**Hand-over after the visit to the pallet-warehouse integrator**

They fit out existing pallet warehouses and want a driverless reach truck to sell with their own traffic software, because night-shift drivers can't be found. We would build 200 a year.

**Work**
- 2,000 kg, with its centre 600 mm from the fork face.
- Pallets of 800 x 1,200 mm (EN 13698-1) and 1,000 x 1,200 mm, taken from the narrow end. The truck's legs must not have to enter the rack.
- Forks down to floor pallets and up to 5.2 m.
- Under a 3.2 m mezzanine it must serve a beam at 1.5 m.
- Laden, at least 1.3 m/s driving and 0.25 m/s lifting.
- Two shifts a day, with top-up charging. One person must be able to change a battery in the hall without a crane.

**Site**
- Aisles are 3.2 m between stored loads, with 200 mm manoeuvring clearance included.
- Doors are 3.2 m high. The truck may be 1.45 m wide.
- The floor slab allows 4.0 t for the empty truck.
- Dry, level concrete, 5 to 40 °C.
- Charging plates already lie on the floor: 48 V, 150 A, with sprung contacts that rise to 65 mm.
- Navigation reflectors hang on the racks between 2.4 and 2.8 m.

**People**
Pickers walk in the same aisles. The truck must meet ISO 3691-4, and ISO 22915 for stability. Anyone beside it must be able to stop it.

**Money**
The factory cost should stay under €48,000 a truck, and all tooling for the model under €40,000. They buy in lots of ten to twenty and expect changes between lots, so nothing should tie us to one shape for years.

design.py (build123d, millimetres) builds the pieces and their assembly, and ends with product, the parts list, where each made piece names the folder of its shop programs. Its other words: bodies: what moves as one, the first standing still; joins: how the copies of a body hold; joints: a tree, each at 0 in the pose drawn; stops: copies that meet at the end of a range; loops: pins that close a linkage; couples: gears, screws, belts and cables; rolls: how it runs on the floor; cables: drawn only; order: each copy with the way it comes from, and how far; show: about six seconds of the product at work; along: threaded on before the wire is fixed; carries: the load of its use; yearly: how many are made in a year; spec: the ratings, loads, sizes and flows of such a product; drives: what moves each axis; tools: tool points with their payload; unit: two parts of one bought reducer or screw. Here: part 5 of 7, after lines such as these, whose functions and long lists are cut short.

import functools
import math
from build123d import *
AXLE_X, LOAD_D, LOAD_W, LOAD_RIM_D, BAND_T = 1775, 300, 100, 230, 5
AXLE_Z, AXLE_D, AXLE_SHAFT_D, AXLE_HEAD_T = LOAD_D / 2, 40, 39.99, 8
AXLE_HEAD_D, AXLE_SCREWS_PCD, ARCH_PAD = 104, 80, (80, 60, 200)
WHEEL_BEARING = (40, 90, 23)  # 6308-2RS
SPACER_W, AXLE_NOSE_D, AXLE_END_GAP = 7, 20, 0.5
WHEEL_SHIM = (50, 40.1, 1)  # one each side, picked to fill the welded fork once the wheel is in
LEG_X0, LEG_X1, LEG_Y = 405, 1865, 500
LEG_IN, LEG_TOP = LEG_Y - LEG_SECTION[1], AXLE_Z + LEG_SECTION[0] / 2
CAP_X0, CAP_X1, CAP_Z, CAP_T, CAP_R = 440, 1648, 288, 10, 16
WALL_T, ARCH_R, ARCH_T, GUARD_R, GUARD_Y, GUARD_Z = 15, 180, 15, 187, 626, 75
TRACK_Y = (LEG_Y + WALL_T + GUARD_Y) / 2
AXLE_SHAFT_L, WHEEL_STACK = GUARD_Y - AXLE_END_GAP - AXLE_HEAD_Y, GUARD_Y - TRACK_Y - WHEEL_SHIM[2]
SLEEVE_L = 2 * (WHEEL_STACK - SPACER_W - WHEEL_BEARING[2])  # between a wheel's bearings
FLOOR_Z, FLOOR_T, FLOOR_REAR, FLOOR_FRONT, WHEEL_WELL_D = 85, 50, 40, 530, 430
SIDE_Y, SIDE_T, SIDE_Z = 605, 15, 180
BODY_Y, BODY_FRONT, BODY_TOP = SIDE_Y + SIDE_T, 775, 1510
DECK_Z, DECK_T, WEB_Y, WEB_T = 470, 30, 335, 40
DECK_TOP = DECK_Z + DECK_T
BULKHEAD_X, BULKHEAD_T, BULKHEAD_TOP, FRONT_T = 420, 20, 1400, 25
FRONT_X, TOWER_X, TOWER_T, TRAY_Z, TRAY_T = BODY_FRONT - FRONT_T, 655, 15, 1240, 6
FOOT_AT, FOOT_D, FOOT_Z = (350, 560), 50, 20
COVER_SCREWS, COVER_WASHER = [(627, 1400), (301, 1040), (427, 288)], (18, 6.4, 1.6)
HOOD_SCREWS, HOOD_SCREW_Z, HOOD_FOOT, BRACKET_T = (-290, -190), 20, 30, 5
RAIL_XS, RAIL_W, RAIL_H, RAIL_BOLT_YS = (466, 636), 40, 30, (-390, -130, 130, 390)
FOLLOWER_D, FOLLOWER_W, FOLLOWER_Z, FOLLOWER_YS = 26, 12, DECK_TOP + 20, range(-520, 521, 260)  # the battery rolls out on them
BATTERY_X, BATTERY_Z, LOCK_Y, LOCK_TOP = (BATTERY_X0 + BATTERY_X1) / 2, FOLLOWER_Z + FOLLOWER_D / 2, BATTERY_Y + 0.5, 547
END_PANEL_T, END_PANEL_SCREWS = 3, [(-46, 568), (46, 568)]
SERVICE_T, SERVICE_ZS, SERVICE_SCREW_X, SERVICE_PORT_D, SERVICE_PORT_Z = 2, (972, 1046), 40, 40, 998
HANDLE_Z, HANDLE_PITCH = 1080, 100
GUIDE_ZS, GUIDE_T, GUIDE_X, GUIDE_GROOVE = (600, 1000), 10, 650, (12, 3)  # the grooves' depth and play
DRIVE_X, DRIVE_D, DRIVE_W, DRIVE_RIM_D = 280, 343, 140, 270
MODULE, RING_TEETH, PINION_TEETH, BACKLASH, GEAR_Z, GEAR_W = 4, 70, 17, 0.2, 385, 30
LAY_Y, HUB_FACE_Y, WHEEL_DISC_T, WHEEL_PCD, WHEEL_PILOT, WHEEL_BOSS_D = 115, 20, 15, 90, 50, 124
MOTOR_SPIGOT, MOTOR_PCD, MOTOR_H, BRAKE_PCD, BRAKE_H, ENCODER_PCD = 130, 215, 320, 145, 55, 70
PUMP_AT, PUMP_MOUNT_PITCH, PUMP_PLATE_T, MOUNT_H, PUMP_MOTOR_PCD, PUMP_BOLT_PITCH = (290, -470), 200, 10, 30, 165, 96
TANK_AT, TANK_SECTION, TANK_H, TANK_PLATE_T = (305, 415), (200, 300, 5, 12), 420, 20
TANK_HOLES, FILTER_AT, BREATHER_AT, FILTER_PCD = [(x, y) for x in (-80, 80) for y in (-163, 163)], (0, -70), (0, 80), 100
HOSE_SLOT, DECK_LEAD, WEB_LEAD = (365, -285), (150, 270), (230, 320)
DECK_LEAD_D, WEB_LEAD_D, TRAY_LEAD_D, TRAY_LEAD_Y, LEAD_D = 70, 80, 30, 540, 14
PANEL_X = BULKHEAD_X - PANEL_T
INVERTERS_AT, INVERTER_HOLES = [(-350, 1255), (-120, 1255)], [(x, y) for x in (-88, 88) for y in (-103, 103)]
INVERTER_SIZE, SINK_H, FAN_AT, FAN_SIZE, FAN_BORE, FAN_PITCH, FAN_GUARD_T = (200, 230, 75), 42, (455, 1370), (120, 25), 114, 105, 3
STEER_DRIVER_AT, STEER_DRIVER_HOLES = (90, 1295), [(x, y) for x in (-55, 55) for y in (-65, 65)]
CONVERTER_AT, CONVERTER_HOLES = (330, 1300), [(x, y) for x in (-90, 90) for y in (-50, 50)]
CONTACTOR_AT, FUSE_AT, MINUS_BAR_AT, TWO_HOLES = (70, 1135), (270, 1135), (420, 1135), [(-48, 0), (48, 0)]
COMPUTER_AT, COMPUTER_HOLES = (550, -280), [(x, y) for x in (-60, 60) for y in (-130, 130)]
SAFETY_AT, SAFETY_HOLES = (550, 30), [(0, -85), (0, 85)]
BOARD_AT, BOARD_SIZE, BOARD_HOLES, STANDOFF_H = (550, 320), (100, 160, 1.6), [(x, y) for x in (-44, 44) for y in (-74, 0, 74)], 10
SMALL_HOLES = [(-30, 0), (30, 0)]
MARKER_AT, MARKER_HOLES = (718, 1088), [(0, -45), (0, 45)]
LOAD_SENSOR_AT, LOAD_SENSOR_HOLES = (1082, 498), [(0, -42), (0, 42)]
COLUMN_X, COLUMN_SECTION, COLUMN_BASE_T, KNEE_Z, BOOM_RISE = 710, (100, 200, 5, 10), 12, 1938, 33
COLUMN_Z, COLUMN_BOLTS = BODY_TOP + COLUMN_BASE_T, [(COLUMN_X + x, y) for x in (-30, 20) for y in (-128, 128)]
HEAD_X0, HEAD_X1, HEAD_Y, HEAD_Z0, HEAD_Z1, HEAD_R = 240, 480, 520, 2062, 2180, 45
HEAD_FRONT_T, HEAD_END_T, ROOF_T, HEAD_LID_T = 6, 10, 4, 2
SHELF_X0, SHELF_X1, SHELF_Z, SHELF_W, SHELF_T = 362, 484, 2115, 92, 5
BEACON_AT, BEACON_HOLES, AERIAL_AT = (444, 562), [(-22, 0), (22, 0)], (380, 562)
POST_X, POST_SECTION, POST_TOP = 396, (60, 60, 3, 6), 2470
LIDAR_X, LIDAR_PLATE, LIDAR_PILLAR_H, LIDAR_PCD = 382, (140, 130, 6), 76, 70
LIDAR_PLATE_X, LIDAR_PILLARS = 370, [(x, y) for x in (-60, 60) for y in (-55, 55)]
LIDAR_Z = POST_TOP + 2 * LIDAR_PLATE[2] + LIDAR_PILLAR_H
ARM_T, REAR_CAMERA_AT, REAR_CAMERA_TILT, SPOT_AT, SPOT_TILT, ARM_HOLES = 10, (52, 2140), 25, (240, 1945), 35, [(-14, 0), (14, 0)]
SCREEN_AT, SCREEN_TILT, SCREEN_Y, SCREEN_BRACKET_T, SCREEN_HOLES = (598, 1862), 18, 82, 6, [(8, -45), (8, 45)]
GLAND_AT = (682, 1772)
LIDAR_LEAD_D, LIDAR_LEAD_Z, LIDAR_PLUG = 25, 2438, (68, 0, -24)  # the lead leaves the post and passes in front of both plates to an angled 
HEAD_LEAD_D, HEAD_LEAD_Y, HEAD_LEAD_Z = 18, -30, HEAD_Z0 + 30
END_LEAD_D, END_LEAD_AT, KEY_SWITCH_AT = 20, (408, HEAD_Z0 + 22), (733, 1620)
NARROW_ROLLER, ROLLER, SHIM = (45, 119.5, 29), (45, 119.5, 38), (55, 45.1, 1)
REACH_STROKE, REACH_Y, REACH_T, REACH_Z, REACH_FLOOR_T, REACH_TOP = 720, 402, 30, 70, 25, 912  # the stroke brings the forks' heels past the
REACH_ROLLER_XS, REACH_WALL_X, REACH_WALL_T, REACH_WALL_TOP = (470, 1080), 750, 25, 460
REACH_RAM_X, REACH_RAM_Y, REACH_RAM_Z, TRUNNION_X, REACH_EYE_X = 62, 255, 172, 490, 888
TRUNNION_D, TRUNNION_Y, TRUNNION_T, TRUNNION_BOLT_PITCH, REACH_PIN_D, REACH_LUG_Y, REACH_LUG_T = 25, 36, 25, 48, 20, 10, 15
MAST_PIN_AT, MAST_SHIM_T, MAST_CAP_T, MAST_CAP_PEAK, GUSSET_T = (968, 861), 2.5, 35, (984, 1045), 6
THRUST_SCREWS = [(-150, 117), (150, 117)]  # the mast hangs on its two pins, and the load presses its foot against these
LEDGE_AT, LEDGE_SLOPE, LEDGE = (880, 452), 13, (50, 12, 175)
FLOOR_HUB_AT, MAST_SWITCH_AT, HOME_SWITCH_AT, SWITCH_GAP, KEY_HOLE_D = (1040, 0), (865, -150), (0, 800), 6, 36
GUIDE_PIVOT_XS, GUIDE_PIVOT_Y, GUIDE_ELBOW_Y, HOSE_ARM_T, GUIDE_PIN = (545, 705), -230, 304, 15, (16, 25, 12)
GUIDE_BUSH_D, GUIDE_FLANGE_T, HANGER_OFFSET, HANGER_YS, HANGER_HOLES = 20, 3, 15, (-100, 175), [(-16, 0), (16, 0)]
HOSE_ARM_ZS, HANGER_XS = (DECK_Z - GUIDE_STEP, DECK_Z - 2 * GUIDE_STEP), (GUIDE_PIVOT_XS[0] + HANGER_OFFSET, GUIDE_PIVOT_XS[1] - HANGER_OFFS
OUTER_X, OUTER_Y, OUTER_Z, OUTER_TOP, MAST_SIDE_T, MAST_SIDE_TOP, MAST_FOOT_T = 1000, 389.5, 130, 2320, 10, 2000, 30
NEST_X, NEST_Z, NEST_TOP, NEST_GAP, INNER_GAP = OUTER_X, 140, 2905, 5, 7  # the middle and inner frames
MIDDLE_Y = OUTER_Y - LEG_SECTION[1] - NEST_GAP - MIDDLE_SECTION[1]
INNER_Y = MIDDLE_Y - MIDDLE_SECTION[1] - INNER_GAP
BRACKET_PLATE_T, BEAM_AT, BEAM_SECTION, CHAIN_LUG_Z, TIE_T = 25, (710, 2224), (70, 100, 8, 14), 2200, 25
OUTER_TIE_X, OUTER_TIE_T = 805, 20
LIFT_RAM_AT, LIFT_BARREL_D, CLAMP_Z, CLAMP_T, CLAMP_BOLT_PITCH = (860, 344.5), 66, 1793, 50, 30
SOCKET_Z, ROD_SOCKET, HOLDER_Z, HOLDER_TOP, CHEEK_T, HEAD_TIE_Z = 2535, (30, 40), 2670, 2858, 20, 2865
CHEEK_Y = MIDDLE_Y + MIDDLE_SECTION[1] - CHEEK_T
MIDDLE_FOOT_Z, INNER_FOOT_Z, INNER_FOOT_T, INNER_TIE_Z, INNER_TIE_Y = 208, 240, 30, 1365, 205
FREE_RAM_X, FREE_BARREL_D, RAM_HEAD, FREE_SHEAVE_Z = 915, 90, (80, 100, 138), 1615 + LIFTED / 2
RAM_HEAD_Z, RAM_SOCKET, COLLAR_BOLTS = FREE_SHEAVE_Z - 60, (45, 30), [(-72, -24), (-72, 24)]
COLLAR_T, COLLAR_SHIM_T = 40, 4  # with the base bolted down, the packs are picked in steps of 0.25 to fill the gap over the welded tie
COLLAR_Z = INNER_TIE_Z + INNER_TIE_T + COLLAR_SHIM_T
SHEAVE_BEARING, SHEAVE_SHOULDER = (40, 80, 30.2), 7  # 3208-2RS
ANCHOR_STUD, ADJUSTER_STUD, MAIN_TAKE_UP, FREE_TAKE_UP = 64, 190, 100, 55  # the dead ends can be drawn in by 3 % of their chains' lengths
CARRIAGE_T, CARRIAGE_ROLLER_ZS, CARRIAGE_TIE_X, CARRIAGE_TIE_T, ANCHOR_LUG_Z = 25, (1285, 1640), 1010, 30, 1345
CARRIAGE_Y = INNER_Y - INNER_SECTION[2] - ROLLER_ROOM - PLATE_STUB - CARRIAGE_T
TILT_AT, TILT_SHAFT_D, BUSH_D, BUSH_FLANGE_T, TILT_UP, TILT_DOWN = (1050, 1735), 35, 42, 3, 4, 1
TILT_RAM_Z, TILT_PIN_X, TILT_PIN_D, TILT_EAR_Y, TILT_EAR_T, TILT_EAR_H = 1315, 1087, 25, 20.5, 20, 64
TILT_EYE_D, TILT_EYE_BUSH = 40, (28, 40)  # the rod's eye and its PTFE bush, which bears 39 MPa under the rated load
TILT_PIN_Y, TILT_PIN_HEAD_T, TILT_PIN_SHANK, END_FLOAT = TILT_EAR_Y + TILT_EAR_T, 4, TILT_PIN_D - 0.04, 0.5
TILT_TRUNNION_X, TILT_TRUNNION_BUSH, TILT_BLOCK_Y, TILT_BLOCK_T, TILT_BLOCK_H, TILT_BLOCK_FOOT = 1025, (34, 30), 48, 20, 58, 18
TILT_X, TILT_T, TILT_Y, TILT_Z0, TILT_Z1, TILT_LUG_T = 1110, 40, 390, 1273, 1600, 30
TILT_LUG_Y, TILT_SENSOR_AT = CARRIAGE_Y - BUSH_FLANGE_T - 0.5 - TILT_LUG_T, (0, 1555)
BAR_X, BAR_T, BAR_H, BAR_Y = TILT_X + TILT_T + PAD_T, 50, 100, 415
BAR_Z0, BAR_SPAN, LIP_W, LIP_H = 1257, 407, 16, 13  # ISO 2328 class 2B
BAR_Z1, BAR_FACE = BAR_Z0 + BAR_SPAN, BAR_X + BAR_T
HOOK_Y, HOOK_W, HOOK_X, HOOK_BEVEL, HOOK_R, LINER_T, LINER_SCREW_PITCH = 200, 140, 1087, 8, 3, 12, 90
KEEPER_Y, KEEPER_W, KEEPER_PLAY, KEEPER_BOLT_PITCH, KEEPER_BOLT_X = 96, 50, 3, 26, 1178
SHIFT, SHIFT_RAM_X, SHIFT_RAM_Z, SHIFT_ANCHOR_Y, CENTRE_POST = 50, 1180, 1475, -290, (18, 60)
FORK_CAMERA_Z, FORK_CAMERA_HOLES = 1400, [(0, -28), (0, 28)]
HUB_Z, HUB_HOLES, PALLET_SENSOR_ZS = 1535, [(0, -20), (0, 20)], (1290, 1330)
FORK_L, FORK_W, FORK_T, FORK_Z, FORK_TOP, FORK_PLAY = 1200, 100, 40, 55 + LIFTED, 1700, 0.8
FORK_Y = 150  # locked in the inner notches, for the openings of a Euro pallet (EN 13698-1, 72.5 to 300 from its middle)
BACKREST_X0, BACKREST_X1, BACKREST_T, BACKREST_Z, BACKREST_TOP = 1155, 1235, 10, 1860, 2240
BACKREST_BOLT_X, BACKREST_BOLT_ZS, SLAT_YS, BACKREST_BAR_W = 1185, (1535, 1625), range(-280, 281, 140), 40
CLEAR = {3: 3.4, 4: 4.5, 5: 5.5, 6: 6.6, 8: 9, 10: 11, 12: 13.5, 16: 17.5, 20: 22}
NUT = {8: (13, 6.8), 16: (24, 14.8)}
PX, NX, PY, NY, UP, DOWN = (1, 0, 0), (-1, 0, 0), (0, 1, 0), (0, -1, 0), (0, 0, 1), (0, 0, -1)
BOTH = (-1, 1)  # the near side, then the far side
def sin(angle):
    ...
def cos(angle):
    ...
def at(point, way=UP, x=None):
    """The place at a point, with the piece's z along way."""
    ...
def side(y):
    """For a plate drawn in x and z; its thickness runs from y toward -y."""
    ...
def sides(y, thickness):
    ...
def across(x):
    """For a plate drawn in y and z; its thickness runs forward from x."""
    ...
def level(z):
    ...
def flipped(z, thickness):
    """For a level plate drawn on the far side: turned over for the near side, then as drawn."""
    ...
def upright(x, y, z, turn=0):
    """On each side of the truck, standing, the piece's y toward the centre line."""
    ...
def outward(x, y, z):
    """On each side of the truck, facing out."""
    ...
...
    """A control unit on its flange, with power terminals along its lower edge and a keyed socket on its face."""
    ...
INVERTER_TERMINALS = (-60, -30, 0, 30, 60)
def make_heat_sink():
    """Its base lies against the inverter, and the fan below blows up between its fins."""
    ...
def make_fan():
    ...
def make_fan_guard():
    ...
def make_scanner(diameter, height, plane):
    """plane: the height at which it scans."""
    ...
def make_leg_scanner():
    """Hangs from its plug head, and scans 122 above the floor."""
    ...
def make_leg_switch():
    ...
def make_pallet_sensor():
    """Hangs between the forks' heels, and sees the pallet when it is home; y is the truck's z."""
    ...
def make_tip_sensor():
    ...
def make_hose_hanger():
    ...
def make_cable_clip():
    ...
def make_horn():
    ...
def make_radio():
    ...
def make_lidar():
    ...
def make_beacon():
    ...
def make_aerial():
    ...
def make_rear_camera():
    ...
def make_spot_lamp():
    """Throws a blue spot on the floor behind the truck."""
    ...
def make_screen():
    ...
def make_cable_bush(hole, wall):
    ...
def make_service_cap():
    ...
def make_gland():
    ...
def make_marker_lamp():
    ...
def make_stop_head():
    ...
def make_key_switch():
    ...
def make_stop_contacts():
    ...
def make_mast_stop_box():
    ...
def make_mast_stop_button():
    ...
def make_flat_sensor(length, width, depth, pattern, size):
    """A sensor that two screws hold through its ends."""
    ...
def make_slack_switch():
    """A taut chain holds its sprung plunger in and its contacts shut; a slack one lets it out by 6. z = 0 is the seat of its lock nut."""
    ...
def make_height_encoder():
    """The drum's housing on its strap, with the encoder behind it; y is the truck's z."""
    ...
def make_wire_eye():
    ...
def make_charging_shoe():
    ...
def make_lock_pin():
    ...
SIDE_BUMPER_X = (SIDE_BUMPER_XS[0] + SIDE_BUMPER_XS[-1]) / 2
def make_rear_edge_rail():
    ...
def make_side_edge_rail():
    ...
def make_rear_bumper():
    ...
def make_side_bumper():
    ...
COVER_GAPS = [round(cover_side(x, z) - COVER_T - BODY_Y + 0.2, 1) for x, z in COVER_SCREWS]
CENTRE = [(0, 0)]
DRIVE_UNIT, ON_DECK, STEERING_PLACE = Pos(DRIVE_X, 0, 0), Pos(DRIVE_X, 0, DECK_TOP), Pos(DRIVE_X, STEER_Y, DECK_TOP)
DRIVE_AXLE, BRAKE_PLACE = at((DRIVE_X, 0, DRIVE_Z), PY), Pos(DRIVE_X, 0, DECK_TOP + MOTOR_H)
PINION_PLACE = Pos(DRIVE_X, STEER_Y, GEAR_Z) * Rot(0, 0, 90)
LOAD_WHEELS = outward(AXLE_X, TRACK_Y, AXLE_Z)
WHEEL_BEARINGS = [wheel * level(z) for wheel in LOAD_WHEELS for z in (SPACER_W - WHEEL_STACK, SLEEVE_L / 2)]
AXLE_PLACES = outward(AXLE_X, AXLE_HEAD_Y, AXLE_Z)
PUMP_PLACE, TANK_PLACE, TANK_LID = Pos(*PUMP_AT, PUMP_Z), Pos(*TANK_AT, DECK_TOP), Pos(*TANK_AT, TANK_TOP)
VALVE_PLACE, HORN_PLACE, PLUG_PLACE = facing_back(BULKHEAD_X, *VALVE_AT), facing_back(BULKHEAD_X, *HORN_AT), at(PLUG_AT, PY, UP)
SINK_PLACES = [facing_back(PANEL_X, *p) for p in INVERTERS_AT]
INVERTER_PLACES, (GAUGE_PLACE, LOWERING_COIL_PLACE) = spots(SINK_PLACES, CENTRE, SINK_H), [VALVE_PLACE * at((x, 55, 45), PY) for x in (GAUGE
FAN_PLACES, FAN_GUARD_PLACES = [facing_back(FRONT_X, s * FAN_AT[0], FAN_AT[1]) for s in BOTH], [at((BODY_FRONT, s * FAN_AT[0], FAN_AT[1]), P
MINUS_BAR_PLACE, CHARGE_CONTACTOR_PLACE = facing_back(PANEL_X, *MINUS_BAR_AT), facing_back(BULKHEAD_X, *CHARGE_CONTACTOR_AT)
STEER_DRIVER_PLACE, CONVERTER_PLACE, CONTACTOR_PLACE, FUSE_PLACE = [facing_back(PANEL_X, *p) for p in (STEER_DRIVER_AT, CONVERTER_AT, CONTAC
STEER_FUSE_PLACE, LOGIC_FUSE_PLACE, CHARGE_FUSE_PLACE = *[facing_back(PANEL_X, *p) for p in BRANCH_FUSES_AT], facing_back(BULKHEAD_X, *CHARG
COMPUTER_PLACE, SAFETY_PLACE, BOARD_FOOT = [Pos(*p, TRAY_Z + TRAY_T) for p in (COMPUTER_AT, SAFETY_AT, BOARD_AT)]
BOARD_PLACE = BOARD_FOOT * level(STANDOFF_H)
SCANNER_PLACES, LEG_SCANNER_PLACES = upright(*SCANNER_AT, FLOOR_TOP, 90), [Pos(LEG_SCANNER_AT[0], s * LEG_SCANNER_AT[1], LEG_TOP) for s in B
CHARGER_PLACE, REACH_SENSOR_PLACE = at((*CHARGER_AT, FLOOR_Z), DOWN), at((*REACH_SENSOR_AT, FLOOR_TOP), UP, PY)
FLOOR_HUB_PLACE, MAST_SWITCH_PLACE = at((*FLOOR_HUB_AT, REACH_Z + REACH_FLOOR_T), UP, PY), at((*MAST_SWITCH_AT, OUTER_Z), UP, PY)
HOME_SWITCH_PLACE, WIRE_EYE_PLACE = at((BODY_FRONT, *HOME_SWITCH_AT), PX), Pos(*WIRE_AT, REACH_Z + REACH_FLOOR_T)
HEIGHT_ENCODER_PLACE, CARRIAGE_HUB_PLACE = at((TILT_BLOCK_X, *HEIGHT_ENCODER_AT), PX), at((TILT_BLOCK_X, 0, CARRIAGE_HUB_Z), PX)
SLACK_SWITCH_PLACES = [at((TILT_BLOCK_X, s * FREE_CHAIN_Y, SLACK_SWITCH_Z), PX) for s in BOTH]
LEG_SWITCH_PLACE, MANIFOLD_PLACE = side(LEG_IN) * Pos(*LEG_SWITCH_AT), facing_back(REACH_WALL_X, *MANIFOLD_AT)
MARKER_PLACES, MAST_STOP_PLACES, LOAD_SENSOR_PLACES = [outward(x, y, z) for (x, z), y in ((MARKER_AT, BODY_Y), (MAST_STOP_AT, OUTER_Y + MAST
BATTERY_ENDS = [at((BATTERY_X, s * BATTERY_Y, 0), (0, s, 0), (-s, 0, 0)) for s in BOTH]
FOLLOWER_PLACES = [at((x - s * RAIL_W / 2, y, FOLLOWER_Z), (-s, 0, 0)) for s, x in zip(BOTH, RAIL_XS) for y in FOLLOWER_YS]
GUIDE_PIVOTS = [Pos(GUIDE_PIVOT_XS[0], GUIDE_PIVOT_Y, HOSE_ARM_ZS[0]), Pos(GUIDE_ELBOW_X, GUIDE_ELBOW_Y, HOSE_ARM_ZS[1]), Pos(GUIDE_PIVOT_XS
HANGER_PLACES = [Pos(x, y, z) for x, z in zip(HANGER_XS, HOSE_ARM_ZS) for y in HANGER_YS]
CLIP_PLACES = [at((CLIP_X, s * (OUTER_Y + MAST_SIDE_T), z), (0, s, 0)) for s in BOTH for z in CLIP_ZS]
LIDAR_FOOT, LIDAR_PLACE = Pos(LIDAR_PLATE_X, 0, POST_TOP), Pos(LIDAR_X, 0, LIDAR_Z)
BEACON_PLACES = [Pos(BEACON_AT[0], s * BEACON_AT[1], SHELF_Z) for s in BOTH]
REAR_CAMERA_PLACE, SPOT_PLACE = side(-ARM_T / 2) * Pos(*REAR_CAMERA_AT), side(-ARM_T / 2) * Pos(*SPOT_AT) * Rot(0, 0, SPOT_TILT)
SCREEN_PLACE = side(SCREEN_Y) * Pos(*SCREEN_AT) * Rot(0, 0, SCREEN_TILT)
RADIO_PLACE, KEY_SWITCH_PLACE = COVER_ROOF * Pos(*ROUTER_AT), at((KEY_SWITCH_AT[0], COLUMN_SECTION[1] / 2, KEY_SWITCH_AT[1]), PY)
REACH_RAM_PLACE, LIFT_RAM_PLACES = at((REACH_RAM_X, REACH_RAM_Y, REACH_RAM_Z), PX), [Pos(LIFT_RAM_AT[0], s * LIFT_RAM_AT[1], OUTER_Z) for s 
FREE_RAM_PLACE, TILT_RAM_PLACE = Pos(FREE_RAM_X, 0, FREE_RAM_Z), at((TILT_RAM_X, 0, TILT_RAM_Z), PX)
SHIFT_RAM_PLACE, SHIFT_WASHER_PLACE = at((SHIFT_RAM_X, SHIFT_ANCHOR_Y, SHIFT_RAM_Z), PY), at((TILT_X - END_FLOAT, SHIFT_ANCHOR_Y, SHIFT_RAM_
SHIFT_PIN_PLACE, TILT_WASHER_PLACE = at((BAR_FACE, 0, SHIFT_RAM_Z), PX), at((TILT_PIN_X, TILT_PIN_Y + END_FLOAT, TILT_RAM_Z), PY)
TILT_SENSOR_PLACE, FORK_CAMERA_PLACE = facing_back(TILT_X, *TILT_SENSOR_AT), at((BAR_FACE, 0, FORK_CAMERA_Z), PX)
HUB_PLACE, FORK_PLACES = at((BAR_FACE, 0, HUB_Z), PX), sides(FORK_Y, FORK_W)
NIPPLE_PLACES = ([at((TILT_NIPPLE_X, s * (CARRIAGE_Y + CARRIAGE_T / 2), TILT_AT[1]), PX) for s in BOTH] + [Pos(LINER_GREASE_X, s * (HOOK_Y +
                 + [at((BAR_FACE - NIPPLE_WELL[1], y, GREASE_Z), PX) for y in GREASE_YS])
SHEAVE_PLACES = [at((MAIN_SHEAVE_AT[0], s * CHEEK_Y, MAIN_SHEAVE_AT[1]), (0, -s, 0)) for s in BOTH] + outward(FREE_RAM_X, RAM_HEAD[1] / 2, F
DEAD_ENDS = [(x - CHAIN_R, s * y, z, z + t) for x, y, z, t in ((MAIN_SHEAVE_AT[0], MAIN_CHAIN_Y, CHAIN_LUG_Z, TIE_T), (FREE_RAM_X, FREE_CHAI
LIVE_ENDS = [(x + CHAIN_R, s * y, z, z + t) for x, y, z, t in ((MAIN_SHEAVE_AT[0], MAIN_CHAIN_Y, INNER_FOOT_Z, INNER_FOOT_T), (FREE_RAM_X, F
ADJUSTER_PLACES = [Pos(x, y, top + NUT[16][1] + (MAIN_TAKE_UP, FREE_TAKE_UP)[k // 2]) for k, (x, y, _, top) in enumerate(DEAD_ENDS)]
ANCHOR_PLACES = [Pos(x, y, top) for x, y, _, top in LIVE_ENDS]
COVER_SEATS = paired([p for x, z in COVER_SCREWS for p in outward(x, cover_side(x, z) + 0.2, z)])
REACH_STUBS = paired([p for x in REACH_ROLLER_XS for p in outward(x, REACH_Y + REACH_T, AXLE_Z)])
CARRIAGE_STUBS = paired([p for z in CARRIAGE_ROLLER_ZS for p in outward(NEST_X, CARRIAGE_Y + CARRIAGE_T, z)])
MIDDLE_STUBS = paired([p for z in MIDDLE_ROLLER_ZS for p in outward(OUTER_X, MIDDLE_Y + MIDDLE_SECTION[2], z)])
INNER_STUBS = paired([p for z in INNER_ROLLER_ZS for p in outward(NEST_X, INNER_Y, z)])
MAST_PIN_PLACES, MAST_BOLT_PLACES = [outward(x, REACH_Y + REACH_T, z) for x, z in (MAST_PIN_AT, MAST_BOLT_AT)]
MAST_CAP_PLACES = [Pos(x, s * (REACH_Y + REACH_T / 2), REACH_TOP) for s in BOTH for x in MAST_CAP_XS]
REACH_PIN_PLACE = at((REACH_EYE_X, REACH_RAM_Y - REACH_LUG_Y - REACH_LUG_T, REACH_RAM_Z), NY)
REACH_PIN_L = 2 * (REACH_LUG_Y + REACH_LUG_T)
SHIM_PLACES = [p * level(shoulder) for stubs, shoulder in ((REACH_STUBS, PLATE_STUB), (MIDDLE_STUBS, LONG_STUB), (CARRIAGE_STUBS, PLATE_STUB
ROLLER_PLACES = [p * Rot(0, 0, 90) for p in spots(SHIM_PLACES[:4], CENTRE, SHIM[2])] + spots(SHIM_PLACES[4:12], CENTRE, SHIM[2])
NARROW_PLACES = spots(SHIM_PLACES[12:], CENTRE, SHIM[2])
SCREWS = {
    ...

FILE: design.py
    "Backrest bolt": ("ISO4762", 12, 30, paired([p for z in BACKREST_BOLT_ZS for p in outward(BACKREST_BOLT_X, BAR_Y + BACKREST_T, z)])),
}


def screws(name):
    standard, size, length, places = SCREWS[name]
    return copies(make_screw(standard, size, length), places)


def copies(piece, places):
    return [place * piece for place in places]


if __name__ == "__main__":
    assembly = Compound(children=[
        level(FLOOR_Z) * make_floor_plate(),  # Floor plate-1
        *copies(make_leg_channel(), [at((LEG_X0, s * LEG_Y, AXLE_Z), PX, (0, 0, s)) for s in BOTH]),  # Leg channel
        *copies(make_leg_cap(), [at(((CAP_X0 + CAP_X1) / 2, s * (LEG_IN + CAP_R + CAP_T), CAP_Z), DOWN, (0, -s, 0)) for s in BOTH]),  # Leg cap
        *copies(make_wheel_wall(), spots(sides(LEG_Y, WALL_T), [(AXLE_X, AXLE_Z)])),  # Wheel wall
        *copies(make_wheel_arch(), [at((AXLE_X - ARCH_R, s * TRACK_Y, AXLE_Z), PX, UP) for s in BOTH]),  # Wheel arch
        *copies(make_arch_pad(), spots(sides(TRACK_Y - ARCH_PAD[1] / 2, ARCH_PAD[1]), [(AXLE_X, AXLE_Z)])),  # Arch pad
        *copies(make_wheel_guard(), [at((AXLE_X, s * GUARD_Y, AXLE_Z), (0, s, 0), (-s, 0, 0)) for s in BOTH]),  # Wheel guard
        *copies(make_side_plate(), sides(SIDE_Y, SIDE_T)),  # Side plate
        *copies(make_deck_web(), sides(WEB_Y, WEB_T)),  # Deck web
        level(DECK_Z) * make_deck(),  # Deck-1
        across(BULKHEAD_X) * make_rear_bulkhead(),  # Rear bulkhead-1
        across(FRONT_X) * make_front_bulkhead(),  # Front bulkhead-1
        level(TRAY_Z) * make_equipment_tray(),  # Equipment tray-1
        level(BODY_TOP - TOWER_T) * make_tower_top(),  # Tower top-1
        *copies(make_battery_rail(), [at((x, -LOCK_Y, DECK_TOP + RAIL_H / 2), PY) for x in RAIL_XS]),  # Battery rail
        *copies(make_follower_stud(), FOLLOWER_PLACES),  # Follower stud
        *copies(make_ring(FOLLOWER_D, 14.04, FOLLOWER_W), spots(FOLLOWER_PLACES, CENTRE, 0.65)),  # Follower roller
        *copies(make_battery_guide(), [level(z) for z in GUIDE_ZS]),  # Battery guide
        *copies(make_stability_foot(), upright(*FOOT_AT, FOOT_Z)),  # Stability foot
        *copies(make_cable_bush(DECK_LEAD_D, DECK_T), upright(*DECK_LEAD, DECK_TOP)),  # Deck grommet
        *copies(make_cable_bush(WEB_LEAD_D, WEB_T), outward(WEB_LEAD[0], WEB_Y + WEB_T, WEB_LEAD[1])),  # Web grommet
        *copies(make_cable_bush(TRAY_LEAD_D, TRAY_T), upright(MARKER_AT[0], TRAY_LEAD_Y, TRAY_Z + TRAY_T)),  # Tray grommet
        *copies(make_cable_bush(LEAD_D, SIDE_T), beneath(outward(MARKER_AT[0], SIDE_Y, MARKER_AT[1]) + outward(LOAD_SENSOR_AT[0], REACH_Y, LOAD_SENSOR_AT[1]) + [HOME_SWITCH_PLACE * level(-FRONT_T)], CENTRE)),  # Lead grommet
        Pos(MARKER_AT[0], TRAY_LEAD_Y, GUIDE_ZS[1] + GUIDE_T) * make_cable_bush(END_LEAD_D, GUIDE_T),  # Guide grommet-1
        *copies(make_load_hub(), LOAD_WHEELS),  # Load hub
        *copies(make_tyre(LOAD_D, LOAD_RIM_D, LOAD_W), LOAD_WHEELS),  # Load tyre
        *copies(make_ring(LOAD_RIM_D + 2 * BAND_T, LOAD_RIM_D, LOAD_W), spots(LOAD_WHEELS, CENTRE, -LOAD_W / 2)),  # Load band
        *copies(make_inner_ring(WHEEL_BEARING), WHEEL_BEARINGS),  # Wheel bearing inner
        *copies(make_outer_ring(WHEEL_BEARING), WHEEL_BEARINGS),  # Wheel bearing outer
        *copies(make_wheel_spacer(), [wheel * level(z) for wheel in LOAD_WHEELS for z in (-WHEEL_STACK, WHEEL_STACK - SPACER_W)]),  # Wheel spacer
        *copies(make_ring(*WHEEL_SHIM), [wheel * level(z) for wheel in LOAD_WHEELS for z in (-WHEEL_STACK - WHEEL_SHIM[2], WHEEL_STACK)]),  # Wheel shim
        *copies(make_wheel_sleeve(), spots(LOAD_WHEELS, CENTRE, -SLEEVE_L / 2)),  # Wheel sleeve
        *copies(make_load_axle(), AXLE_PLACES),  # Load axle
        *copies(make_ring(30, 10.5, 2.5), outward(AXLE_X, GUARD_Y + WALL_T, AXLE_Z)),  # Guard washer
        DRIVE_UNIT * make_gearbox_case(),  # Gearbox case-1
        DRIVE_UNIT * make_gearbox_input(),  # Gearbox input-1
        DRIVE_UNIT * Pos(0, LAY_Y) * make_gearbox_layshaft(),  # Gearbox layshaft-1
        DRIVE_AXLE * make_gearbox_output(),  # Gearbox output-1
        DRIVE_AXLE * make_drive_rim(),  # Drive rim-1
        DRIVE_AXLE * make_tyre(DRIVE_D, DRIVE_RIM_D, DRIVE_W),  # Drive tyre-1
        DRIVE_AXLE * level(-DRIVE_W / 2) * make_ring(DRIVE_RIM_D + 2 * BAND_T, DRIVE_RIM_D, DRIVE_W),  # Drive band-1
        DRIVE_UNIT * level(GEAR_Z) * make_ring_gear(),  # Ring gear-1
        DRIVE_UNIT * make_slew_inner(),  # Slew inner-1
        DRIVE_UNIT * make_slew_outer(),  # Slew outer-1
        ON_DECK * make_traction_stator(),  # Traction stator-1
        ON_DECK * make_traction_rotor(),  # Traction rotor-1
        BRAKE_PLACE * make_brake_body(),  # Brake body-1
        BRAKE_PLACE * make_brake_disc(),  # Brake disc-1
        BRAKE_PLACE * level(BRAKE_H) * make_motor_encoder(),  # Motor encoder-1
        STEERING_PLACE * make_steering_motor(),  # Steering motor-1
        STEERING_PLACE * Rot(0, 0, 90) * make_steering_output(),  # Steering output-1
        PINION_PLACE * level(3) * make_key(),  # Pinion key-1
        PINION_PLACE * make_steering_pinion(),  # Steering pinion-1
        *copies(make_end_washer(), spots(SHEAVE_PLACES, CENTRE, SHEAVE_SHOULDER + SHEAVE_BEARING[2]) + beneath([PINION_PLACE], CENTRE) + [SHIFT_WASHER_PLACE]),  # End washer
        *copies(make_rubber_mount(), spots([Pos(*PUMP_AT, DECK_TOP)], square(PUMP_MOUNT_PITCH))),  # Rubber mount
        PUMP_PLACE * level(-PUMP_PLATE_T) * make_pump_plate(),  # Pump plate-1
        PUMP_PLACE * make_pump_motor(),  # Pump motor-1
        PUMP_PLACE * make_gear_pump(),  # Gear pump-1
        TANK_PLACE * make_tank_base(),  # Tank base-1
        TANK_PLACE * level(TANK_PLATE_T) * make_tank_shell(),  # Tank shell-1
        TANK_LID * level(-TANK_PLATE_T) * make_tank_lid(),  # Tank lid-1
        TANK_PLACE * make_suction_strainer(),  # Suction strainer-1
        TANK_LID * Pos(*FILTER_AT) * make_return_filter(),  # Return filter-1
        TANK_LID * Pos(*BREATHER_AT) * make_breather(),  # Breather-1
        VALVE_PLACE * make_valve_block(),  # Valve block-1
        GAUGE_PLACE * make_pressure_pickup(),  # Pressure sensor-1
        across(PANEL_X) * make_control_panel(),  # Control panel-1
        *copies(make_heat_sink(), SINK_PLACES),  # Heat sink
        *copies(make_unit(*INVERTER_SIZE, INVERTER_HOLES, 6, INVERTER_TERMINALS, 60), INVERTER_PLACES),  # Inverter
        *copies(make_fan(), FAN_PLACES),  # Fan
        *copies(make_fan_guard(), FAN_GUARD_PLACES),  # Fan guard
        STEER_DRIVER_PLACE * make_unit(130, 150, 50, STEER_DRIVER_HOLES, 6, (-30, 0, 30), 40),  # Steering driver-1
        CONVERTER_PLACE * make_unit(200, 120, 55, CONVERTER_HOLES, 6, (-45, -15, 15, 45)),  # Converter-1
        CONTACTOR_PLACE * make_unit(112, 64, 70, TWO_HOLES, 6, (-22, 22), 20),  # Contactor-1
        FUSE_PLACE * make_unit(112, 40, 30, TWO_HOLES, 6, (-26, 26)),  # Main fuse-1
        MINUS_BAR_PLACE * make_unit(112, 40, 30, TWO_HOLES, 6, (-26, 0, 26)),  # Minus bar-1
        STEER_FUSE_PLACE * make_unit(112, 40, 30, TWO_HOLES, 6, (-26, 26)),  # Steering fuse-1
        LOGIC_FUSE_PLACE * make_unit(112, 40, 30, TWO_HOLES, 6, (-26, 26)),  # Logic fuse-1
        CHARGE_FUSE_PLACE * make_unit(112, 40, 30, TWO_HOLES, 6, (-26, 26)),  # Charge fuse-1
        CHARGE_CONTACTOR_PLACE * make_unit(112, 64, 70, TWO_HOLES, 6, (-22, 22), 20),  # Charge contactor-1
        HORN_PLACE * make_horn(),  # Horn-1
        COMPUTER_PLACE * make_unit(170, 280, 70, COMPUTER_HOLES, 5, socket=120),  # Computer-1
        SAFETY_PLACE * make_unit(110, 190, 80, SAFETY_HOLES, 5, socket=90),  # Safety controller-1
        *copies(make_pillar(5.5, 3, STANDOFF_H, 6), spots([BOARD_FOOT], BOARD_HOLES)),  # Board pillar
        BOARD_PLACE * make_interface_board(),  # Interface board-1
        *copies(make_scanner(76, 80, 28), SCANNER_PLACES),  # Corner scanner
        *copies(make_scanner_bracket(), LEG_SCANNER_PLACES),  # Scanner bracket
        *copies(make_leg_scanner(), LEG_SCANNER_PLACES),  # Leg scanner
        CHARGER_PLACE * make_charging_shoe(),  # Charging shoe-1
        REACH_SENSOR_PLACE * make_flat_sensor(72, 44, 36, SMALL_HOLES, 4),  # Distance sensor-1
        HOME_SWITCH_PLACE * make_flat_sensor(72, 44, OUTER_TIE_X - BODY_FRONT - SWITCH_GAP, SMALL_HOLES, 4),  # Home switch-1
        LEG_SWITCH_PLACE * make_leg_switch(),  # Leg switch-1
        *copies(make_marker_lamp(), MARKER_PLACES),  # Marker lamp
        level(FLOOR_Z) * make_rear_edge_rail(),  # Rear edge rail-1
        *copies(make_side_edge_rail(), outward(SIDE_BUMPER_X, BODY_Y, FLOOR_Z + FLOOR_T / 2)),  # Side edge rail
        level(FLOOR_Z) * make_rear_bumper(),  # Rear bumper-1
        *copies(make_side_bumper(), outward(SIDE_BUMPER_X, BODY_Y, FLOOR_Z + FLOOR_T / 2)),  # Side bumper
        Pos(BATTERY_X, 0, 0) * make_battery(),  # Battery-1
        PLUG_PLACE * make_battery_plug(),  # Battery plug-1
        BATTERY_ENDS[0] * make_battery_panel(),  # Battery panel-1
        BATTERY_ENDS[0] * level(END_PANEL_T) * make_service_cover(),  # Service cover-1
        BATTERY_ENDS[0] * Pos(0, SERVICE_PORT_Z, END_PANEL_T + SERVICE_T) * make_service_cap(),  # Service cap-1
        BATTERY_ENDS[1] * make_plug_panel(),  # Plug panel-1
        BATTERY_ENDS[0] * Pos(0, HANDLE_Z, END_PANEL_T) * make_handle(),  # Handle-1
        *copies(make_battery_lock(), sides(LOCK_Y, SIDE_T)),  # Battery lock
        Pos() * make_rear_cover(),  # Rear cover-1
        *copies(make_ring(18, CLEAR[6], COVER_GAPS[0]), outward(COVER_SCREWS[0][0], BODY_Y, COVER_SCREWS[0][1])),  # Upper cover spacer
        *copies(make_ring(18, CLEAR[6], COVER_GAPS[1]), outward(COVER_SCREWS[1][0], BODY_Y, COVER_SCREWS[1][1])),  # Middle cover spacer
        *copies(make_ring(18, CLEAR[6], COVER_GAPS[2]), outward(COVER_SCREWS[2][0], BODY_Y, COVER_SCREWS[2][1])),  # Lower cover spacer
        *copies(make_ring(*COVER_WASHER), COVER_SEATS),  # Cover washer
        *copies(make_stop_head(), STOP_PLACES),  # Stop head
        *copies(make_stop_contacts(), STOP_PLACES),  # Stop contacts
        *copies(make_hood_bracket(), [COVER_ROOF * at((sum(HOOD_SCREWS) / 2, s * HOOD_BRACKET_Y, 0), UP, (0, s, 0)) for s in BOTH]),  # Hood bracket
        RADIO_PLACE * make_radio(),  # Radio-1
        COVER_ROOF * make_top_hood(),  # Top hood-1
        level(BODY_TOP) * make_column_base(),  # Column base-1
        Pos(COLUMN_X, 0, COLUMN_Z) * make_column(),  # Column-1
        Pos(COLUMN_X, 0, KNEE_Z) * Rot(0, BOOM_RISE - 90, 0) * make_boom(),  # Boom-1
        across(HEAD_X1 - HEAD_FRONT_T) * make_head_front(),  # Head front-1
        at((HEAD_X0 + HEAD_R, 0, HEAD_Z1), DOWN, NX) * make_head_roof(),  # Head roof-1
        *copies(make_head_end(), sides(HEAD_Y - HEAD_END_T, HEAD_END_T)),  # Head end
        level(HEAD_Z0 - HEAD_LID_T) * make_head_lid(),  # Head lid-1
        at(((SHELF_X0 + SHELF_X1) / 2, -HEAD_Y - LAMP_SHELF_FOLD[0], SHELF_Z), DOWN, NY) * make_near_lamp_shelf(),  # Near lamp shelf-1
        at(((SHELF_X0 + SHELF_X1) / 2, HEAD_Y + LAMP_SHELF_FOLD[0], SHELF_Z), DOWN, PY) * make_far_lamp_shelf(),  # Far lamp shelf-1
        Pos(POST_X, 0, HEAD_Z1) * make_lidar_post(),  # Lidar post-1
        LIDAR_FOOT * make_lidar_foot(),  # Lidar foot-1
        side(ARM_T / 2) * make_camera_arm(),  # Camera arm-1
        *copies(make_screen_bracket(), sides(SCREEN_Y, SCREEN_BRACKET_T)),  # Screen bracket
        *copies(make_pillar(10, 6, LIDAR_PILLAR_H, 8), spots([LIDAR_FOOT], LIDAR_PILLARS, LIDAR_PLATE[2])),  # Lidar pillar
        Pos(LIDAR_PLATE_X, 0, LIDAR_Z - LIDAR_PLATE[2]) * make_lidar_plate(),  # Lidar plate-1
        LIDAR_PLACE * make_lidar(),  # Lidar-1
        *copies(make_beacon(), BEACON_PLACES),  # Beacon
        *copies(make_aerial(), upright(*AERIAL_AT, SHELF_Z)),  # Aerial

        *copies(make_nut(8), beneath(upright(*AERIAL_AT, SHELF_Z), CENTRE, -SHELF_T)),  # Aerial nut
        REAR_CAMERA_PLACE * make_rear_camera(),  # Rear camera-1
        SPOT_PLACE * make_spot_lamp(),  # Spot lamp-1
        SCREEN_PLACE * make_screen(),  # Screen-1
        at((POST_X + POST_SECTION[0] / 2, 0, LIDAR_LEAD_Z), PX) * make_cable_bush(LIDAR_LEAD_D, POST_SECTION[2]),  # Post grommet-1
        at((HEAD_X0, HEAD_LEAD_Y, HEAD_LEAD_Z), NX) * make_cable_bush(HEAD_LEAD_D, ROOF_T),  # Head grommet-1
        *copies(make_cable_bush(END_LEAD_D, HEAD_END_T), outward(END_LEAD_AT[0], HEAD_Y, END_LEAD_AT[1])),  # End grommet
        at((GLAND_AT[0], -COLUMN_SECTION[1] / 2, GLAND_AT[1]), NY) * make_gland(),  # Gland-1
        KEY_SWITCH_PLACE * make_key_switch(),  # Key switch-1
        KEY_SWITCH_PLACE * make_stop_contacts(),  # Key contacts-1
        REACH_RAM_PLACE * make_reach_barrel(),  # Reach barrel-1
        REACH_RAM_PLACE * make_reach_rod(),  # Reach rod-1
        *copies(make_trunnion_block(), [Pos(TRUNNION_X, REACH_RAM_Y) * place for place in sides(TRUNNION_Y, TRUNNION_T)]),  # Trunnion block
        *copies(make_reach_lug(), [Pos(REACH_EYE_X, REACH_RAM_Y) * place for place in sides(REACH_LUG_Y, REACH_LUG_T)]),  # Reach lug
        REACH_PIN_PLACE * make_shoulder_screw(REACH_PIN_D, REACH_PIN_L, 16),  # Reach pin-1
        beneath([REACH_PIN_PLACE], CENTRE, -REACH_PIN_L)[0] * make_nut(16),  # Reach rod nut-1
        level(HOSE_ARM_ZS[0]) * make_rear_hose_arm(),  # Rear hose arm-1
        level(HOSE_ARM_ZS[1]) * make_front_hose_arm(),  # Front hose arm-1
        Pos(0, GUIDE_PIVOT_Y, HOSE_ARM_ZS[0]) * make_hose_arm_lug(),  # Hose arm lug-1
        *copies(make_guide_bush(), GUIDE_PIVOTS),  # Hose arm bush
        *copies(make_shoulder_screw(*GUIDE_PIN), beneath(GUIDE_PIVOTS, CENTRE, -GUIDE_FLANGE_T)),  # Hose arm pin
        *copies(make_hose_hanger(), HANGER_PLACES),  # Hose hanger
        *copies(make_reach_side(), sides(REACH_Y, REACH_T)),  # Reach side
        level(REACH_Z) * make_reach_floor(),  # Reach floor-1
        across(REACH_WALL_X) * make_reach_wall(),  # Reach wall-1
        *copies(make_reach_ledge(), [at((LEDGE_AT[0], s * (REACH_Y + REACH_T + LEDGE[0] / 2), LEDGE_AT[1]), (cos(LEDGE_SLOPE), 0, sin(LEDGE_SLOPE)), PY) for s in BOTH]),  # Reach ledge
        *copies(make_plate_stub(), REACH_STUBS + CARRIAGE_STUBS),  # Plate stub
        *copies(make_long_stub(), MIDDLE_STUBS),  # Long stub
        *copies(make_short_stub(), INNER_STUBS),  # Short stub
        *copies(make_ring(*SHIM), SHIM_PLACES),  # Roller shim
        *copies(make_roller_inner(), ROLLER_PLACES),  # Roller inner
        *copies(make_outer_ring(ROLLER, 2), ROLLER_PLACES),  # Roller outer
        *copies(make_inner_ring(NARROW_ROLLER, 3), NARROW_PLACES),  # Narrow roller inner
        *copies(make_outer_ring(NARROW_ROLLER, 2), NARROW_PLACES),  # Narrow roller outer
        *copies(make_flat_sensor(48, 104, 30, LOAD_SENSOR_HOLES, 4), LOAD_SENSOR_PLACES),  # Load sensor
        MANIFOLD_PLACE * make_flat_sensor(112, 60, 56, TWO_HOLES, 6),  # Lift manifold-1
        *copies(make_mast_pin(), MAST_PIN_PLACES),  # Mast pin
        *copies(make_ring(24, 13, MAST_SHIM_T), MAST_CAP_PLACES),  # Cap shim
        *copies(make_ring(40, 17, MAST_SHIM_T), spots(MAST_BOLT_PLACES, CENTRE, -REACH_T - MAST_SHIM_T)),  # Foot shim
        *copies(make_ring(30, 17, 3), MAST_BOLT_PLACES),  # Foot bolt washer
        *copies(make_nut(16), [at((REACH_WALL_X + REACH_WALL_T, y, z), PX) for y, z in THRUST_SCREWS]),  # Thrust nut
        upright(OUTER_X, OUTER_Y, OUTER_Z)[0] * make_near_outer_rail(),  # Near outer rail-1
        upright(OUTER_X, OUTER_Y, OUTER_Z)[1] * make_far_outer_rail(),  # Far outer rail-1
        *copies(make_mast_side(), sides(OUTER_Y, MAST_SIDE_T)),  # Mast side
        level(OUTER_Z - MAST_FOOT_T) * make_mast_foot(),  # Mast foot-1
        across(OUTER_TIE_X) * make_outer_tie(),  # Outer tie-1
        *copies(make_mast_cap(), sides(OUTER_Y + MAST_SIDE_T, MAST_CAP_T)),  # Mast cap
        *copies(make_cap_gusset(), sides(OUTER_Y + MAST_SIDE_T, GUSSET_T)),  # Cap gusset
        *copies(make_top_bracket(), sides(OUTER_Y, BRACKET_PLATE_T)),  # Top bracket
        at((BEAM_AT[0], -OUTER_Y, BEAM_AT[1]), PY) * make_top_beam(),  # Top beam-1
        *copies(make_beam_pad(), sides(OUTER_Y + BRACKET_PLATE_T, MAST_SIDE_T)),  # Beam pad
        *copies(make_chain_lug(), flipped(CHAIN_LUG_Z, TIE_T)),  # Chain lug
        *copies(make_cylinder_clamp(), upright(*LIFT_RAM_AT, CLAMP_Z, 180)),  # Cylinder clamp
        *copies(make_lift_barrel(), LIFT_RAM_PLACES),  # Lift barrel
        *copies(make_lift_rod(), LIFT_RAM_PLACES),  # Lift rod
        *copies(make_mast_stop_box(), MAST_STOP_PLACES),  # Mast stop box
        *copies(make_mast_stop_button(), MAST_STOP_PLACES),  # Mast stop button
        *copies(make_cable_clip(), CLIP_PLACES),  # Cable clip
        MAST_SWITCH_PLACE * make_flat_sensor(72, 44, MIDDLE_FOOT_Z - OUTER_Z - SWITCH_GAP, SMALL_HOLES, 4),  # Mast switch-1
        WIRE_EYE_PLACE * make_wire_eye(),  # Wire eye-1
        *copies(make_middle_rail(), paired(upright(NEST_X, MIDDLE_Y, NEST_Z) + upright(NEST_X, MIDDLE_Y, NEST_Z, 180))),  # Middle rail
        level(MIDDLE_FOOT_Z) * make_middle_foot(),  # Middle foot-1
        *copies(make_sheave_cheek(), sides(CHEEK_Y, CHEEK_T)),  # Sheave cheek
        level(HEAD_TIE_Z) * make_middle_head(),  # Middle head-1
        *copies(make_rod_holder(), [Pos(LIFT_RAM_AT[0] + 3, s * (CHEEK_Y + CHEEK_T + 30), HOLDER_Z) for s in BOTH]),  # Rod holder
        *copies(make_rod_socket(), [place * level(SOCKET_Z - OUTER_Z) for place in LIFT_RAM_PLACES]),  # Rod socket
        *copies(make_sheave_axle(), SHEAVE_PLACES),  # Sheave axle
        *copies(make_inner_ring(SHEAVE_BEARING), spots(SHEAVE_PLACES, CENTRE, SHEAVE_SHOULDER)),  # Sheave bearing inner
        *copies(make_outer_ring(SHEAVE_BEARING), spots(SHEAVE_PLACES, CENTRE, SHEAVE_SHOULDER)),  # Sheave bearing outer
        *copies(make_chain_sheave(), SHEAVE_PLACES),  # Chain sheave
        *copies(make_hose_pulley(), SHEAVE_PLACES),  # Hose pulley
        *copies(make_chain_anchor(ADJUSTER_STUD), ADJUSTER_PLACES),  # Chain adjuster
        *copies(make_nut(16), [at((x, y, z), DOWN) for x, y, under, top in DEAD_ENDS for z in (top + NUT[16][1], under, under - NUT[16][1])]),  # Adjuster nut
        *copies(make_chain_anchor(ANCHOR_STUD), ANCHOR_PLACES),  # Chain anchor
        *copies(make_nut(16), [at((x, y, z), DOWN) for x, y, under, _ in LIVE_ENDS for z in (under, under - NUT[16][1])]),  # Anchor nut
        *copies(make_inner_rail(), upright(NEST_X, INNER_Y, NEST_Z)),  # Inner rail
        level(INNER_FOOT_Z) * make_inner_foot(),  # Inner foot-1
        level(INNER_TIE_Z) * make_inner_tie(),  # Inner tie-1
        level(NEST_TOP - TIE_T) * make_inner_head(),  # Inner head-1
        FREE_RAM_PLACE * make_free_barrel(),  # Free barrel-1
        FREE_RAM_PLACE * make_free_ram(),  # Free ram-1
        *copies(make_ring(24, CLEAR[10], COLLAR_SHIM_T), spots([Pos(FREE_RAM_X, 0, COLLAR_Z - COLLAR_SHIM_T)], COLLAR_BOLTS)),  # Collar shim
        Pos(FREE_RAM_X, 0, RAM_HEAD_Z) * make_ram_head(),  # Ram head-1
        Pos(FREE_RAM_X, 0, RAM_HEAD_Z + RAM_HEAD[2]) * make_chain_guard(),  # Chain guard-1
        *copies(make_carriage_side(), sides(CARRIAGE_Y, CARRIAGE_T)),  # Carriage side
        across(CARRIAGE_TIE_X) * make_carriage_tie(),  # Carriage tie-1
        *copies(make_anchor_lug(), flipped(ANCHOR_LUG_Z, TIE_T)),  # Anchor lug
        *copies(make_slack_switch(), SLACK_SWITCH_PLACES),  # Slack chain switch
        HEIGHT_ENCODER_PLACE * make_height_encoder(),  # Height encoder-1
        *copies(make_tilt_bush(), [at((TILT_AT[0], s * CARRIAGE_Y, TILT_AT[1]), (0, s, 0)) for s in BOTH]),  # Tilt bush
        TILT_RAM_PLACE * make_tilt_barrel(),  # Tilt barrel-1
        TILT_RAM_PLACE * make_tilt_rod(),  # Tilt rod-1
        at((TILT_PIN_X, -TILT_EYE_BUSH[1] / 2, TILT_RAM_Z), PY) * make_ring(TILT_EYE_BUSH[0] + 0.04, TILT_PIN_D, TILT_EYE_BUSH[1]),  # Tilt eye bush-1
        at((TILT_PIN_X, -TILT_PIN_Y, TILT_RAM_Z), PY) * make_tilt_pin(),  # Tilt pin-1
        *copies(make_tilt_block(), spots(sides(TILT_BLOCK_Y, TILT_BLOCK_T), [(0, TILT_RAM_Z)])),  # Tilt block
        *copies(make_ring(TILT_TRUNNION_BUSH[0] + 0.04, TILT_TRUNNION_BUSH[1], TILT_BLOCK_T), outward(TILT_TRUNNION_X, TILT_BLOCK_Y, TILT_RAM_Z)),  # Trunnion bush
        TILT_WASHER_PLACE * make_ring(30, 10.5, 2.5),  # Tilt pin washer-1
        at((TILT_AT[0], 0, TILT_AT[1]), PY) * make_tilt_shaft(),  # Tilt shaft-1
        across(TILT_X) * make_tilt_frame(),  # Tilt frame-1
        *copies(make_tilt_lug(), sides(TILT_LUG_Y, TILT_LUG_T)),  # Tilt lug
        *copies(make_tilt_ear(), sides(TILT_EAR_Y, TILT_EAR_T)),  # Tilt ear
        across(TILT_X + TILT_T) * make_shift_pad(),  # Shift pad-1
        TILT_SENSOR_PLACE * make_flat_sensor(72, 44, 24, SMALL_HOLES, 4),  # Tilt sensor-1
        SHIFT_RAM_PLACE * make_shift_barrel(),  # Shift barrel-1
        SHIFT_RAM_PLACE * make_shift_rod(),  # Shift rod-1
        at((SHIFT_RAM_X, 0, SHIFT_RAM_Z), PX) * make_shift_ball(),  # Shift ball-1
        SHIFT_PIN_PLACE * make_shift_pin(),  # Shift pin-1
        *copies(make_fork_bar(), [at((BAR_X + BAR_T / 2, -BAR_Y, BAR_Z0 + BAR_H / 2), PY), at((BAR_X + BAR_T / 2, BAR_Y, BAR_Z1 - BAR_H / 2), NY)]),  # Fork bar
        *copies(make_carrier_post(), [Pos(BAR_X + BAR_T / 2, s * (BAR_Y - 15), BAR_Z0 + BAR_H) for s in BOTH]),  # Carrier post
        Pos(BAR_FACE - CENTRE_POST[0] / 2, 0, BAR_Z0 + BAR_H) * make_centre_post(),  # Centre post-1
        *copies(make_carrier_hook(), sides(HOOK_Y, HOOK_W)),  # Carrier hook
        *copies(make_hook_liner(), sides(HOOK_Y, HOOK_W)),  # Hook liner
        *copies(make_carrier_keeper(), sides(KEEPER_Y, KEEPER_W)),  # Carrier keeper
        *copies(make_grease_nipple(), NIPPLE_PLACES),  # Grease nipple
        FORK_CAMERA_PLACE * make_flat_sensor(120, 70, 32, FORK_CAMERA_HOLES, 5),  # Fork camera-1
        *copies(make_flat_sensor(56, 52, 24, HUB_HOLES, 4), [HUB_PLACE, CARRIAGE_HUB_PLACE, FLOOR_HUB_PLACE]),  # Sensor hub
        across(BAR_FACE) * make_pallet_sensor(),  # Pallet sensor-1
        *copies(make_fork(), FORK_PLACES),  # Fork
        *copies(make_tip_sensor(), [fork * TIP_SENSOR_SEAT for fork in FORK_PLACES]),  # Tip sensor
        *copies(make_lock_pin(), upright(LOCK_X, FORK_Y + FORK_W / 2, FORK_TOP)),  # Lock pin
        *copies(make_backrest_side(), sides(BAR_Y, BACKREST_T)),  # Backrest side
        *copies(make_backrest_bar(), [at((BACKREST_X0 + BACKREST_BAR_W / 2 + 5, -BAR_Y, z), PY) for z in (BACKREST_Z, BACKREST_TOP)]),  # Backrest bar
        *copies(make_backrest_slat(), [Pos(BACKREST_X0 + BACKREST_BAR_W / 2 + 5, y, BACKREST_Z + BACKREST_T / 2) for y in SLAT_YS]),  # Backrest slat
        *screws("Guard screw"),  # Guard screw
        *screws("Axle screw"),  # Axle screw
        *screws("Wheel bolt"),  # Wheel bolt
        *screws("Ring gear bolt"),  # Ring gear bolt
        *screws("Slewing ring bolt"),  # Slewing ring bolt
        *screws("Traction motor bolt"),  # Traction motor bolt
        *screws("Brake bolt"),  # Brake bolt
        *screws("Encoder screw"),  # Encoder screw
        *screws("Steering motor bolt"),  # Steering motor bolt
        *screws("Pinion bolt"),  # Pinion bolt
        *screws("Pump motor bolt"),  # Pump motor bolt
        *screws("Pump bolt"),  # Pump bolt
        *screws("Pump mount bolt"),  # Pump mount bolt
        *screws("Tank bolt"),  # Tank bolt
        *screws("Filter bolt"),  # Filter bolt
        *screws("Valve bolt"),  # Valve bolt
        *screws("Panel bolt"),  # Panel bolt
        *screws("Inverter screw"),  # Inverter screw
        *screws("Panel unit screw"),  # Panel unit screw
        *screws("Fan screw"),  # Fan screw
        *screws("Tray unit screw"),  # Tray unit screw
        *screws("Board screw"),  # Board screw
        *screws("Scanner screw"),  # Scanner screw
        *screws("Leg scanner screw"),  # Leg scanner screw
        *screws("Scanner bracket screw"),  # Scanner bracket screw
        *screws("Reach sensor screw"),  # Reach sensor screw
        *screws("Leg switch screw"),  # Leg switch screw
        *screws("Marker screw"),  # Marker screw
        *screws("Bumper screw"),  # Bumper screw
        *screws("Handle screw"),  # Handle screw
        *screws("Battery panel screw"),  # Battery panel screw
        *screws("Rail screw"),  # Rail screw
        *screws("Battery lock screw"),  # Battery lock screw
        *screws("Cover screw"),  # Cover screw
        *screws("Short cover screw"),  # Short cover screw
        *screws("Hood bracket screw"),  # Hood bracket screw
        *screws("Radio screw"),  # Radio screw
        *screws("Hood screw"),  # Hood screw
        *screws("Column bolt"),  # Column bolt
        *screws("Head lid screw"),  # Head lid screw
        *screws("Beacon screw"),  # Beacon screw
        *screws("Lidar screw"),  # Lidar screw
        *screws("Lidar plate screw"),  # Lidar plate screw
        *screws("Arm screw"),  # Arm screw
        *screws("Screen screw"),  # Screen screw
        *screws("Reach cylinder bolt"),  # Reach cylinder bolt
        *screws("Hanger screw"),  # Hanger screw
        *screws("Reach unit screw"),  # Reach unit screw
        *screws("Manifold screw"),  # Manifold screw
        *screws("Mast cap bolt"),  # Mast cap bolt
        *screws("Mast foot bolt"),  # Mast foot bolt
        *screws("Mast thrust screw"),  # Mast thrust screw
        *screws("Mast switch screw"),  # Mast switch screw
        *screws("Clip screw"),  # Clip screw
        *screws("Pin keeper screw"),  # Pin keeper screw
        *screws("Mast stop screw"),  # Mast stop screw
        *screws("Lift cylinder bolt"),  # Lift cylinder bolt
        *screws("Clamp bolt"),  # Clamp bolt
        *screws("Rod set screw"),  # Rod set screw
        *screws("Free cylinder bolt"),  # Free cylinder bolt
        *screws("Collar bolt"),  # Collar bolt
        *screws("Ram set screw"),  # Ram set screw
        *screws("Chain guard bolt"),  # Chain guard bolt
        *screws("Sheave bolt"),  # Sheave bolt
        *screws("Pulley screw"),  # Pulley screw
        *screws("Tilt cylinder bolt"),  # Tilt cylinder bolt
        *screws("Shaft set screw"),  # Shaft set screw
        *screws("Pad screw"),  # Pad screw
        *screws("Tilt sensor screw"),  # Tilt sensor screw
        *screws("Shift barrel bolt"),  # Shift barrel bolt
        *screws("Tilt pin screw"),  # Tilt pin screw
        *screws("Pin set screw"),  # Pin set screw
        *screws("Height encoder screw"),  # Height encoder screw
        *screws("Shift pin screw"),  # Shift pin screw
        *screws("Liner screw"),  # Liner screw
        *screws("Keeper bolt"),  # Keeper bolt
        *screws("Fork camera screw"),  # Fork camera screw
        *screws("Pallet sensor screw"),  # Pallet sensor screw
